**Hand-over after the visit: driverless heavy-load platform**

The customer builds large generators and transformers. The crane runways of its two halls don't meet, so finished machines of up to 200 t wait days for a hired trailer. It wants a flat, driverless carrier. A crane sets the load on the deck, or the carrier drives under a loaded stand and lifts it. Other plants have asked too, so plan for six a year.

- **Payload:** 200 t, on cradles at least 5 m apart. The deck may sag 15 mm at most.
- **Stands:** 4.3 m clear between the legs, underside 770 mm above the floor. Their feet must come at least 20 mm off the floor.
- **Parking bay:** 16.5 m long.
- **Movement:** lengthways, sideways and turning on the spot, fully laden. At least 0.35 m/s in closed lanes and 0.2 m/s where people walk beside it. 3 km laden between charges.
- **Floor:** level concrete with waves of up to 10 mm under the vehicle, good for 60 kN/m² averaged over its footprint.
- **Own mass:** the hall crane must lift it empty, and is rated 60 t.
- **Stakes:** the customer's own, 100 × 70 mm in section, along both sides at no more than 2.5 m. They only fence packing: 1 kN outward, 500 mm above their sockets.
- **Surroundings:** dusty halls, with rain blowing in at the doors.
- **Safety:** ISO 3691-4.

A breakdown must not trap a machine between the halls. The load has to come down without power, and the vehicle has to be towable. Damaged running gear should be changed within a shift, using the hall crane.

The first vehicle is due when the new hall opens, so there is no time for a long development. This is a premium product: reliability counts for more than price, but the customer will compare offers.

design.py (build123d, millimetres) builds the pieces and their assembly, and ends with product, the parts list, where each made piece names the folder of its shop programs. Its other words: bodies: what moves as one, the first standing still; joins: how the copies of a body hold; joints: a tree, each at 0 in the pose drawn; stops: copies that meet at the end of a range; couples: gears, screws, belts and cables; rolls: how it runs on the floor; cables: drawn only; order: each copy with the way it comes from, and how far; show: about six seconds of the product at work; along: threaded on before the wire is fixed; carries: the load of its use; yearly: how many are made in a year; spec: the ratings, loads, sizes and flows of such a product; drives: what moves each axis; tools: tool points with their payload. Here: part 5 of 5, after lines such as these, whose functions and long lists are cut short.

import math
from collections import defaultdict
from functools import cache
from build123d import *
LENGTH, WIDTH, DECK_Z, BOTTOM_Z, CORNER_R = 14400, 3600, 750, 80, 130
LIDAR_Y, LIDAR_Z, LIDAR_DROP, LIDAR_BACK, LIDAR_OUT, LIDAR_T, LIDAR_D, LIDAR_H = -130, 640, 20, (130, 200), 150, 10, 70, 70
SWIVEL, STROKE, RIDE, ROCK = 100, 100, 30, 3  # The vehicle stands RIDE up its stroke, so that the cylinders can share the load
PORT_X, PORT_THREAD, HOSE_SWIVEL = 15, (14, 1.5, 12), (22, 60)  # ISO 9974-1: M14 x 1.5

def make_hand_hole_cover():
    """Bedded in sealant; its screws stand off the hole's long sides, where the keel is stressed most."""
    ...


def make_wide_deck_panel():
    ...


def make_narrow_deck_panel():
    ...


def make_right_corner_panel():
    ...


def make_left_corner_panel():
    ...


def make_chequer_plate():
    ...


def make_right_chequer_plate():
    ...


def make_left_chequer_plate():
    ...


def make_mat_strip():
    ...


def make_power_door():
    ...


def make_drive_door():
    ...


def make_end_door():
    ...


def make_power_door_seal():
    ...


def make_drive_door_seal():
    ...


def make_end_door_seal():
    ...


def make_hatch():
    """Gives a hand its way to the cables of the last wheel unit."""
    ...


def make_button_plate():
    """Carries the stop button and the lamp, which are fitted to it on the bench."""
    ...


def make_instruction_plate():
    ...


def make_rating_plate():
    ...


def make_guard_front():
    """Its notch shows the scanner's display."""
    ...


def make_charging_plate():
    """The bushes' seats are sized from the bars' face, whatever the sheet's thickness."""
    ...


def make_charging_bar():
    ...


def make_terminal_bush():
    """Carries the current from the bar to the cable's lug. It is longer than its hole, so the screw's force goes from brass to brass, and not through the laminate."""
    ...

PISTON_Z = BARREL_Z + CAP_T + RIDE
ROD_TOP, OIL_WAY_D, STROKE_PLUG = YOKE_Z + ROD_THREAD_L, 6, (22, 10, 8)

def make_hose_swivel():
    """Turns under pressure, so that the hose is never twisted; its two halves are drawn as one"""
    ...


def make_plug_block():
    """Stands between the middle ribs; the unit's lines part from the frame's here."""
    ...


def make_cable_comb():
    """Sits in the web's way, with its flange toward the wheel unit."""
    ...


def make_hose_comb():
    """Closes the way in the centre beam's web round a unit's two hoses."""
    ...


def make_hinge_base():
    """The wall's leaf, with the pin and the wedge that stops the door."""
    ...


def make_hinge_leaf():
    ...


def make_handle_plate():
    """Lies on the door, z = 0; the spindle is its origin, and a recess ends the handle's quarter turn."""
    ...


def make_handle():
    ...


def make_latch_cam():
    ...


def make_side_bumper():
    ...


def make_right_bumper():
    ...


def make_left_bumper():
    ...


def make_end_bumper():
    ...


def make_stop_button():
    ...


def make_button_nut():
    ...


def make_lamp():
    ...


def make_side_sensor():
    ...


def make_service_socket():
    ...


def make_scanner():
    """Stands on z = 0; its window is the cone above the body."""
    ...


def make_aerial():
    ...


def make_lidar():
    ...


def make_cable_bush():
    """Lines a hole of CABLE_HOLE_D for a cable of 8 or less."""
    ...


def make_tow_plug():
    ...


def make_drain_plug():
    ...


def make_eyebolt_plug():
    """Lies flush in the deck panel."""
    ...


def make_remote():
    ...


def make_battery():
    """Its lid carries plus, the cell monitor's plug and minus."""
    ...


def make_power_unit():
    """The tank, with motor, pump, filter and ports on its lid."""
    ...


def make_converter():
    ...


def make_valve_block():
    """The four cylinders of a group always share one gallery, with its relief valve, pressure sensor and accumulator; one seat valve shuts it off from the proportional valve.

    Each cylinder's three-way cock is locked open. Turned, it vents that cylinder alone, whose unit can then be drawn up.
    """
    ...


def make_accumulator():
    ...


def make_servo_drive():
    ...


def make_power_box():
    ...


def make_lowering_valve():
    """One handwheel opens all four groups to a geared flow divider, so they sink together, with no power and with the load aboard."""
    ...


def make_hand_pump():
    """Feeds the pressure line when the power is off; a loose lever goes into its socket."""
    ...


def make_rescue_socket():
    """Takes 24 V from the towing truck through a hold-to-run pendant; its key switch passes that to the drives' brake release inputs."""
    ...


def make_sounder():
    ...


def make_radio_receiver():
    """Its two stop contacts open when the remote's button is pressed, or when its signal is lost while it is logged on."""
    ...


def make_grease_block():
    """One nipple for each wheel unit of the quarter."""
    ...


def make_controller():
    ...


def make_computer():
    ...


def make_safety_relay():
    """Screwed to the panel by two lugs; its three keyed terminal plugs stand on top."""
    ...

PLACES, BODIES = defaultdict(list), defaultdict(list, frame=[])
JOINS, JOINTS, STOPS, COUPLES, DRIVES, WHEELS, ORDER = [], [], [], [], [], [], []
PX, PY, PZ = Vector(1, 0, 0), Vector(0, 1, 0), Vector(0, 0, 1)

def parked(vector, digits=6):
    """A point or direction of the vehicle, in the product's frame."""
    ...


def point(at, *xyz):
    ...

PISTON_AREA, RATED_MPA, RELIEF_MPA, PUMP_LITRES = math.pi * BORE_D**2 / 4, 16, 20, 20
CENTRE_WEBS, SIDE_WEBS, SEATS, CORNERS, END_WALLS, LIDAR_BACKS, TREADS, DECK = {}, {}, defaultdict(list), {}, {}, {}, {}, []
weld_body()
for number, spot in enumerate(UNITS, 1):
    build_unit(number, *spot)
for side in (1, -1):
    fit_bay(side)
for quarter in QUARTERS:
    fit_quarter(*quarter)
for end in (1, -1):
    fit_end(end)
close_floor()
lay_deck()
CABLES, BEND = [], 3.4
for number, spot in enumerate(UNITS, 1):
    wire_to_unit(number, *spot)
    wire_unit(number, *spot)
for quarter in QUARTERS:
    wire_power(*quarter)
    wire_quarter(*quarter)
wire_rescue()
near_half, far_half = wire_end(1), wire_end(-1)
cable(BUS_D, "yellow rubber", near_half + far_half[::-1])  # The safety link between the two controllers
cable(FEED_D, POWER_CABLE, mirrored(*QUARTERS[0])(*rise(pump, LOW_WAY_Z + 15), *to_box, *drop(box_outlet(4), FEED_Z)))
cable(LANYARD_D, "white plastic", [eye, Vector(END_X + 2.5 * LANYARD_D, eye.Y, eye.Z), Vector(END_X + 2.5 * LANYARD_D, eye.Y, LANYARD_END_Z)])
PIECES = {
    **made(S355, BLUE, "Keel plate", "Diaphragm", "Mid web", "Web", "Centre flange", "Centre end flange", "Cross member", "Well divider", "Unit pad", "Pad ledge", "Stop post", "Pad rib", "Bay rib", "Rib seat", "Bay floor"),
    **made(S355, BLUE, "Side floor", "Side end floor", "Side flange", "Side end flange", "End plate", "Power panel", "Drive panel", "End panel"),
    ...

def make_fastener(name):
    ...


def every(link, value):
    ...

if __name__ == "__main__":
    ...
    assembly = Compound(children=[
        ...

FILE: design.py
        *[at * make_fastener("Encoder screw") for at in PLACES["Encoder screw"]],  # Encoder screw
        *[at * make_fastener("Ring screw") for at in PLACES["Ring screw"]],  # Ring screw
        *[at * make_fastener("Rod screw") for at in PLACES["Rod screw"]],  # Rod screw
        *[at * make_fastener("Tray screw") for at in PLACES["Tray screw"]],  # Tray screw
        *[at * make_hose_swivel() for at in PLACES["Hose swivel"]],  # Hose swivel
        *[at * make_plug_block() for at in PLACES["Plug block"]],  # Plug block
        *[at * make_cable_comb() for at in PLACES["Cable comb"]],  # Cable comb
        *[at * make_battery() for at in PLACES["Battery"]],  # Battery
        *[at * make_fastener("Battery screw") for at in PLACES["Battery screw"]],  # Battery screw
        *[at * make_valve_block() for at in PLACES["Valve block"]],  # Valve block
        *[at * make_fastener("Floor screw") for at in PLACES["Floor screw"]],  # Floor screw
        *[at * make_accumulator() for at in PLACES["Accumulator"]],  # Accumulator
        *[at * make_converter() for at in PLACES["Converter"]],  # Converter
        *[at * make_power_unit() for at in PLACES["Power unit"]],  # Power unit
        *[at * make_power_box() for at in PLACES["Power box"]],  # Power box
        *[at * make_lowering_valve() for at in PLACES["Lowering valve"]],  # Lowering valve
        *[at * make_hand_pump() for at in PLACES["Hand pump"]],  # Hand pump
        *[at * make_rescue_socket() for at in PLACES["Rescue socket"]],  # Rescue socket
        *[at * make_grease_block() for at in PLACES["Grease block"]],  # Grease block
        *[at * make_fastener("Cover screw") for at in PLACES["Cover screw"]],  # Cover screw
        *[at * make_safety_relay() for at in PLACES["Safety relay"]],  # Safety relay
        *[at * make_fastener("Relay screw") for at in PLACES["Relay screw"]],  # Relay screw
        *[at * make_servo_drive() for at in PLACES["Servo drive"]],  # Servo drive
        *[at * make_button_plate() for at in PLACES["Button plate"]],  # Button plate
        *[at * make_stop_button() for at in PLACES["Stop button"]],  # Stop button
        *[at * make_button_nut() for at in PLACES["Button nut"]],  # Button nut
        *[at * make_lamp() for at in PLACES["Lamp"]],  # Lamp
        *[at * make_side_sensor() for at in PLACES["Side sensor"]],  # Side sensor
        *[at * make_hatch() for at in PLACES["Hatch"]],  # Hatch
        *[at * make_cable_bush() for at in PLACES["Cable bush"]],  # Cable bush
        *[at * make_scanner() for at in PLACES["Scanner"]],  # Scanner
        *[at * make_fastener("Sensor screw") for at in PLACES["Sensor screw"]],  # Sensor screw
        *[at * make_guard_front() for at in PLACES["Guard front"]],  # Guard front
        *[at * make_fastener("Handle screw") for at in PLACES["Handle screw"]],  # Handle screw
        *[at * make_aerial() for at in PLACES["Aerial"]],  # Aerial
        *[at * make_side_bumper() for at in PLACES["Side bumper"]],  # Side bumper
        *[at * make_fastener("Bumper screw") for at in PLACES["Bumper screw"]],  # Bumper screw
        *[at * make_right_bumper() for at in PLACES["Right bumper"]],  # Right bumper
        *[at * make_handle() for at in PLACES["Handle"]],  # Handle
        *[at * make_power_door() for at in PLACES["Power door"]],  # Power door
        *[at * make_handle_plate() for at in PLACES["Handle plate"]],  # Handle plate
        *[at * make_latch_cam() for at in PLACES["Latch cam"]],  # Latch cam
        *[at * make_hinge_base() for at in PLACES["Hinge base"]],  # Hinge base
        *[at * make_hinge_leaf() for at in PLACES["Hinge leaf"]],  # Hinge leaf
        *[at * make_fastener("Leaf screw") for at in PLACES["Leaf screw"]],  # Leaf screw
        *[at * make_fastener("Hinge screw") for at in PLACES["Hinge screw"]],  # Hinge screw
        *[at * make_drive_door() for at in PLACES["Drive door"]],  # Drive door
        *[at * make_left_bumper() for at in PLACES["Left bumper"]],  # Left bumper
        *[at * make_controller() for at in PLACES["Controller"]],  # Controller
        *[at * make_computer() for at in PLACES["Computer"]],  # Computer
        *[at * make_sounder() for at in PLACES["Sounder"]],  # Sounder
        *[at * make_radio_receiver() for at in PLACES["Radio receiver"]],  # Radio receiver
        *[at * make_charging_plate() for at in PLACES["Charging plate"]],  # Charging plate
        *[at * make_charging_bar() for at in PLACES["Charging bar"]],  # Charging bar
        *[at * make_terminal_bush() for at in PLACES["Terminal bush"]],  # Terminal bush
        *[at * make_fastener("Terminal screw") for at in PLACES["Terminal screw"]],  # Terminal screw
        *[at * make_fastener("Charging plate screw") for at in PLACES["Charging plate screw"]],  # Charging plate screw
        *[at * make_service_socket() for at in PLACES["Service socket"]],  # Service socket
        *[at * make_instruction_plate() for at in PLACES["Instruction plate"]],  # Instruction plate
        *[at * make_rating_plate() for at in PLACES["Rating plate"]],  # Rating plate
        *[at * make_lidar() for at in PLACES["Lidar"]],  # Lidar
        *[at * make_end_bumper() for at in PLACES["End bumper"]],  # End bumper
        *[at * make_end_door() for at in PLACES["End door"]],  # End door
        *[at * make_wide_deck_panel() for at in PLACES["Wide deck panel"]],  # Wide deck panel
        *[at * make_fastener("Deck screw") for at in PLACES["Deck screw"]],  # Deck screw
        *[at * make_narrow_deck_panel() for at in PLACES["Narrow deck panel"]],  # Narrow deck panel
        *[at * make_right_corner_panel() for at in PLACES["Right corner panel"]],  # Right corner panel
        *[at * make_left_corner_panel() for at in PLACES["Left corner panel"]],  # Left corner panel
        *[at * make_chequer_plate() for at in PLACES["Chequer plate"]],  # Chequer plate
        *[at * make_right_chequer_plate() for at in PLACES["Right chequer plate"]],  # Right chequer plate
        *[at * make_left_chequer_plate() for at in PLACES["Left chequer plate"]],  # Left chequer plate
        *[at * make_mat_strip() for at in PLACES["Mat strip"]],  # Mat strip
        *[at * make_remote() for at in PLACES["Remote"]],  # Remote
        *[at * make_hose_comb() for at in PLACES["Hose comb"]],  # Hose comb
        *[at * make_power_door_seal() for at in PLACES["Power door seal"]],  # Power door seal
        *[at * make_drive_door_seal() for at in PLACES["Drive door seal"]],  # Drive door seal
        *[at * make_end_door_seal() for at in PLACES["End door seal"]],  # End door seal
        *[at * make_hand_hole_cover() for at in PLACES["Hand hole cover"]],  # Hand hole cover
        *[at * make_tow_plug() for at in PLACES["Tow plug"]],  # Tow plug
        *[at * make_drain_plug() for at in PLACES["Drain plug"]],  # Drain plug
        *[at * make_eyebolt_plug() for at in PLACES["Eyebolt plug"]],  # Eyebolt plug
    ])

PAYLOAD_KG = 200000

product = {
    "name": "Heavy-load flat AGV platform, 200 t",
    "yearly": 6,
    "pieces": PIECES,
    "bodies": dict(BODIES),
    "joins": JOINS,
    "joints": JOINTS,
    "stops": STOPS,
    "couples": COUPLES,
    "drives": DRIVES,
    "rolls": {"along": parked(PX), "wheels": WHEELS},
    "carries": [{"on": DECK, "newtons": 9.81 * PAYLOAD_KG}],
    "tools": [{"on": "Centre flange-3", "at": [0, 0, DECK_Z], "payload_kg": PAYLOAD_KG}],
    # 51.2 V, four rails: each pack (500 Ah; 600 A, and 1400 A for 10 s; 630 A fuse) feeds its quarter's power box by two 240 mm2 cores.
    #   Eight motors draw 520 A at their rated point and 1200 A at peak torque and full speed, which the drives allow for 3 s;
    #   a 3% ramp with 200 t takes 300 A, and steering on the spot 150 A.
    # Behind each box's two stop contactors in series: four dual drives (200 A fuse and 2 x 50 mm2 each, for 130 A rated and 300 A for 3 s),
    #   the quarter's valve block (10 A, with CAN), and in the first quarter the starter of the pump (175 A; 200 A fuse, 2 x 50 mm2).
    # Ahead of the contactors: only a link to the converter (60 A fuse, 2 x 10 mm2), for the 24 V (11 A a link) and for charging (50 A a link).
    #   The converter's contactors connect the charging bars of either end (200 A, 50 mm2).
    # 24 V, 83 A from the converter, of which 50 A are used, on six fused outlets:
    #   four of 16 A, back along the links (2 x 4 mm2) to the power boxes. Each feeds its contactors' coils (0.7 A; 2 A fuse) and, by a
    #   chain of 4 x 2.5 mm2 with L-coded 16 A plugs (12 A fuse), four drives' logic, eight brakes and eight unit sensors (208 W, 8.7 A);
    #   two of 10 A, by a cable of their own (4 x 2.5 mm2, two cores a pole; L-coded 16 A plug) to each end's controller, which feeds
    #   its computer, scanners, lidar, two lamps, sounder and, at the near end, the radio receiver (98 W, 4.1 A). The converter's CAN cable carries no power.
    # Motors, with their brakes and encoders: one hybrid cable each (3 x 16 mm2, M40 plugs, 75 A, 175 A peak) from the unit's drive to
    #   its plug block. From there to the motor it is three single robot cores and a signal cable, 8 mm each, loose in a braided sleeve:
    #   they bend at 7.5 diameters, and twist 135 degrees a metre of the 180 allowed. Swivel encoder and stroke sensor: one lead each.
    # CAN: from the controller through a quarter's four drives to its power box, which adds cell monitor, side sensor and valve block.
    # Safety inputs of each end's controller: two scanners, the end bumper, two corner bumpers, two side bumpers, two stop buttons, whose
    #   channels it feeds with separate test pulses, and two feedback loops. A two-channel safety link joins the two controllers.
    #   The near one also takes the radio receiver's two stop contacts, in one eight-core cable with its 24 V and CAN.
    # Any stop takes the controllers' safe outputs off all four safety relays. Two contacts of each drop its quarter's torque-off inputs, and
    #   two its contactors: wheel drives, pump and valves are then dead, and the brakes and the groups' seat valves close. Each feedback loop
    #   runs through a relay's break contact and its contactors' mirror contacts; while one stays open, nothing restarts.
    # The scanners look over a lying person, so the drives hold a safely limited speed of 0.25 m/s wherever people may be: laden, it then
    #   stops in 47 mm of the bumper's 73. The controller frees the full 0.41 m/s only in lanes that are closed to people.
    # Warning: outputs of the controller, which stay live in a stop, flash the lamps amber and pulse the sounders from 2 s before any
    #   travel, swivel or lift until it ends, and show red on a stop or fault.
    # Towing: 24 V at a rescue socket (27 A) goes by the converter's terminals, two more 4 mm2 cores of each link and two of each chain
    #   to the release inputs, which open the 32 brakes without packs, controller or drive logic.
    # Oil: a pressure and a return hose from the power unit to each valve block, two hoses from there to each cylinder, and one from its
    #   gallery to the common lowering valve. Travel is barred while a group stands above 16 MPa, which is the tyres' 10 t,
    #   and while a stroke sensor shows a cylinder on its stop, where the oil no longer shares the load.
    # Grease: from the nipples behind the power door to each unit's slewing ring.
    # Lidar, service socket and three aerials: the computers. The fourth aerial: the remote's receiver. There are no fans: the panels carry the heat away.
    "cables": CABLES,
    "order": ORDER,
    "show": [
        {"move": {"roll": 1200}, "seconds": 2.5},
        {"move": every("swivel", 90), "seconds": 2},
        {"move": every("lift", -RIDE), "seconds": 1.5},
    ],
    "spec": {
        "size": [None, LENGTH + 2 * LIDAR_OUT, None],
        "grams": 50e6,
        "volts": 51.2,
        "flows": [{"of": "oil", "bar": 10 * RELIEF_MPA, "in": point(PLACES["Hose swivel"][0], 0, 0, HOSE_SWIVEL[1] - 3), "out": point(PLACES["Piston"][0], 0, 0, PISTON_Z - RIDE / 2), "bore": OIL_WAY_D - 1}],
    },
}
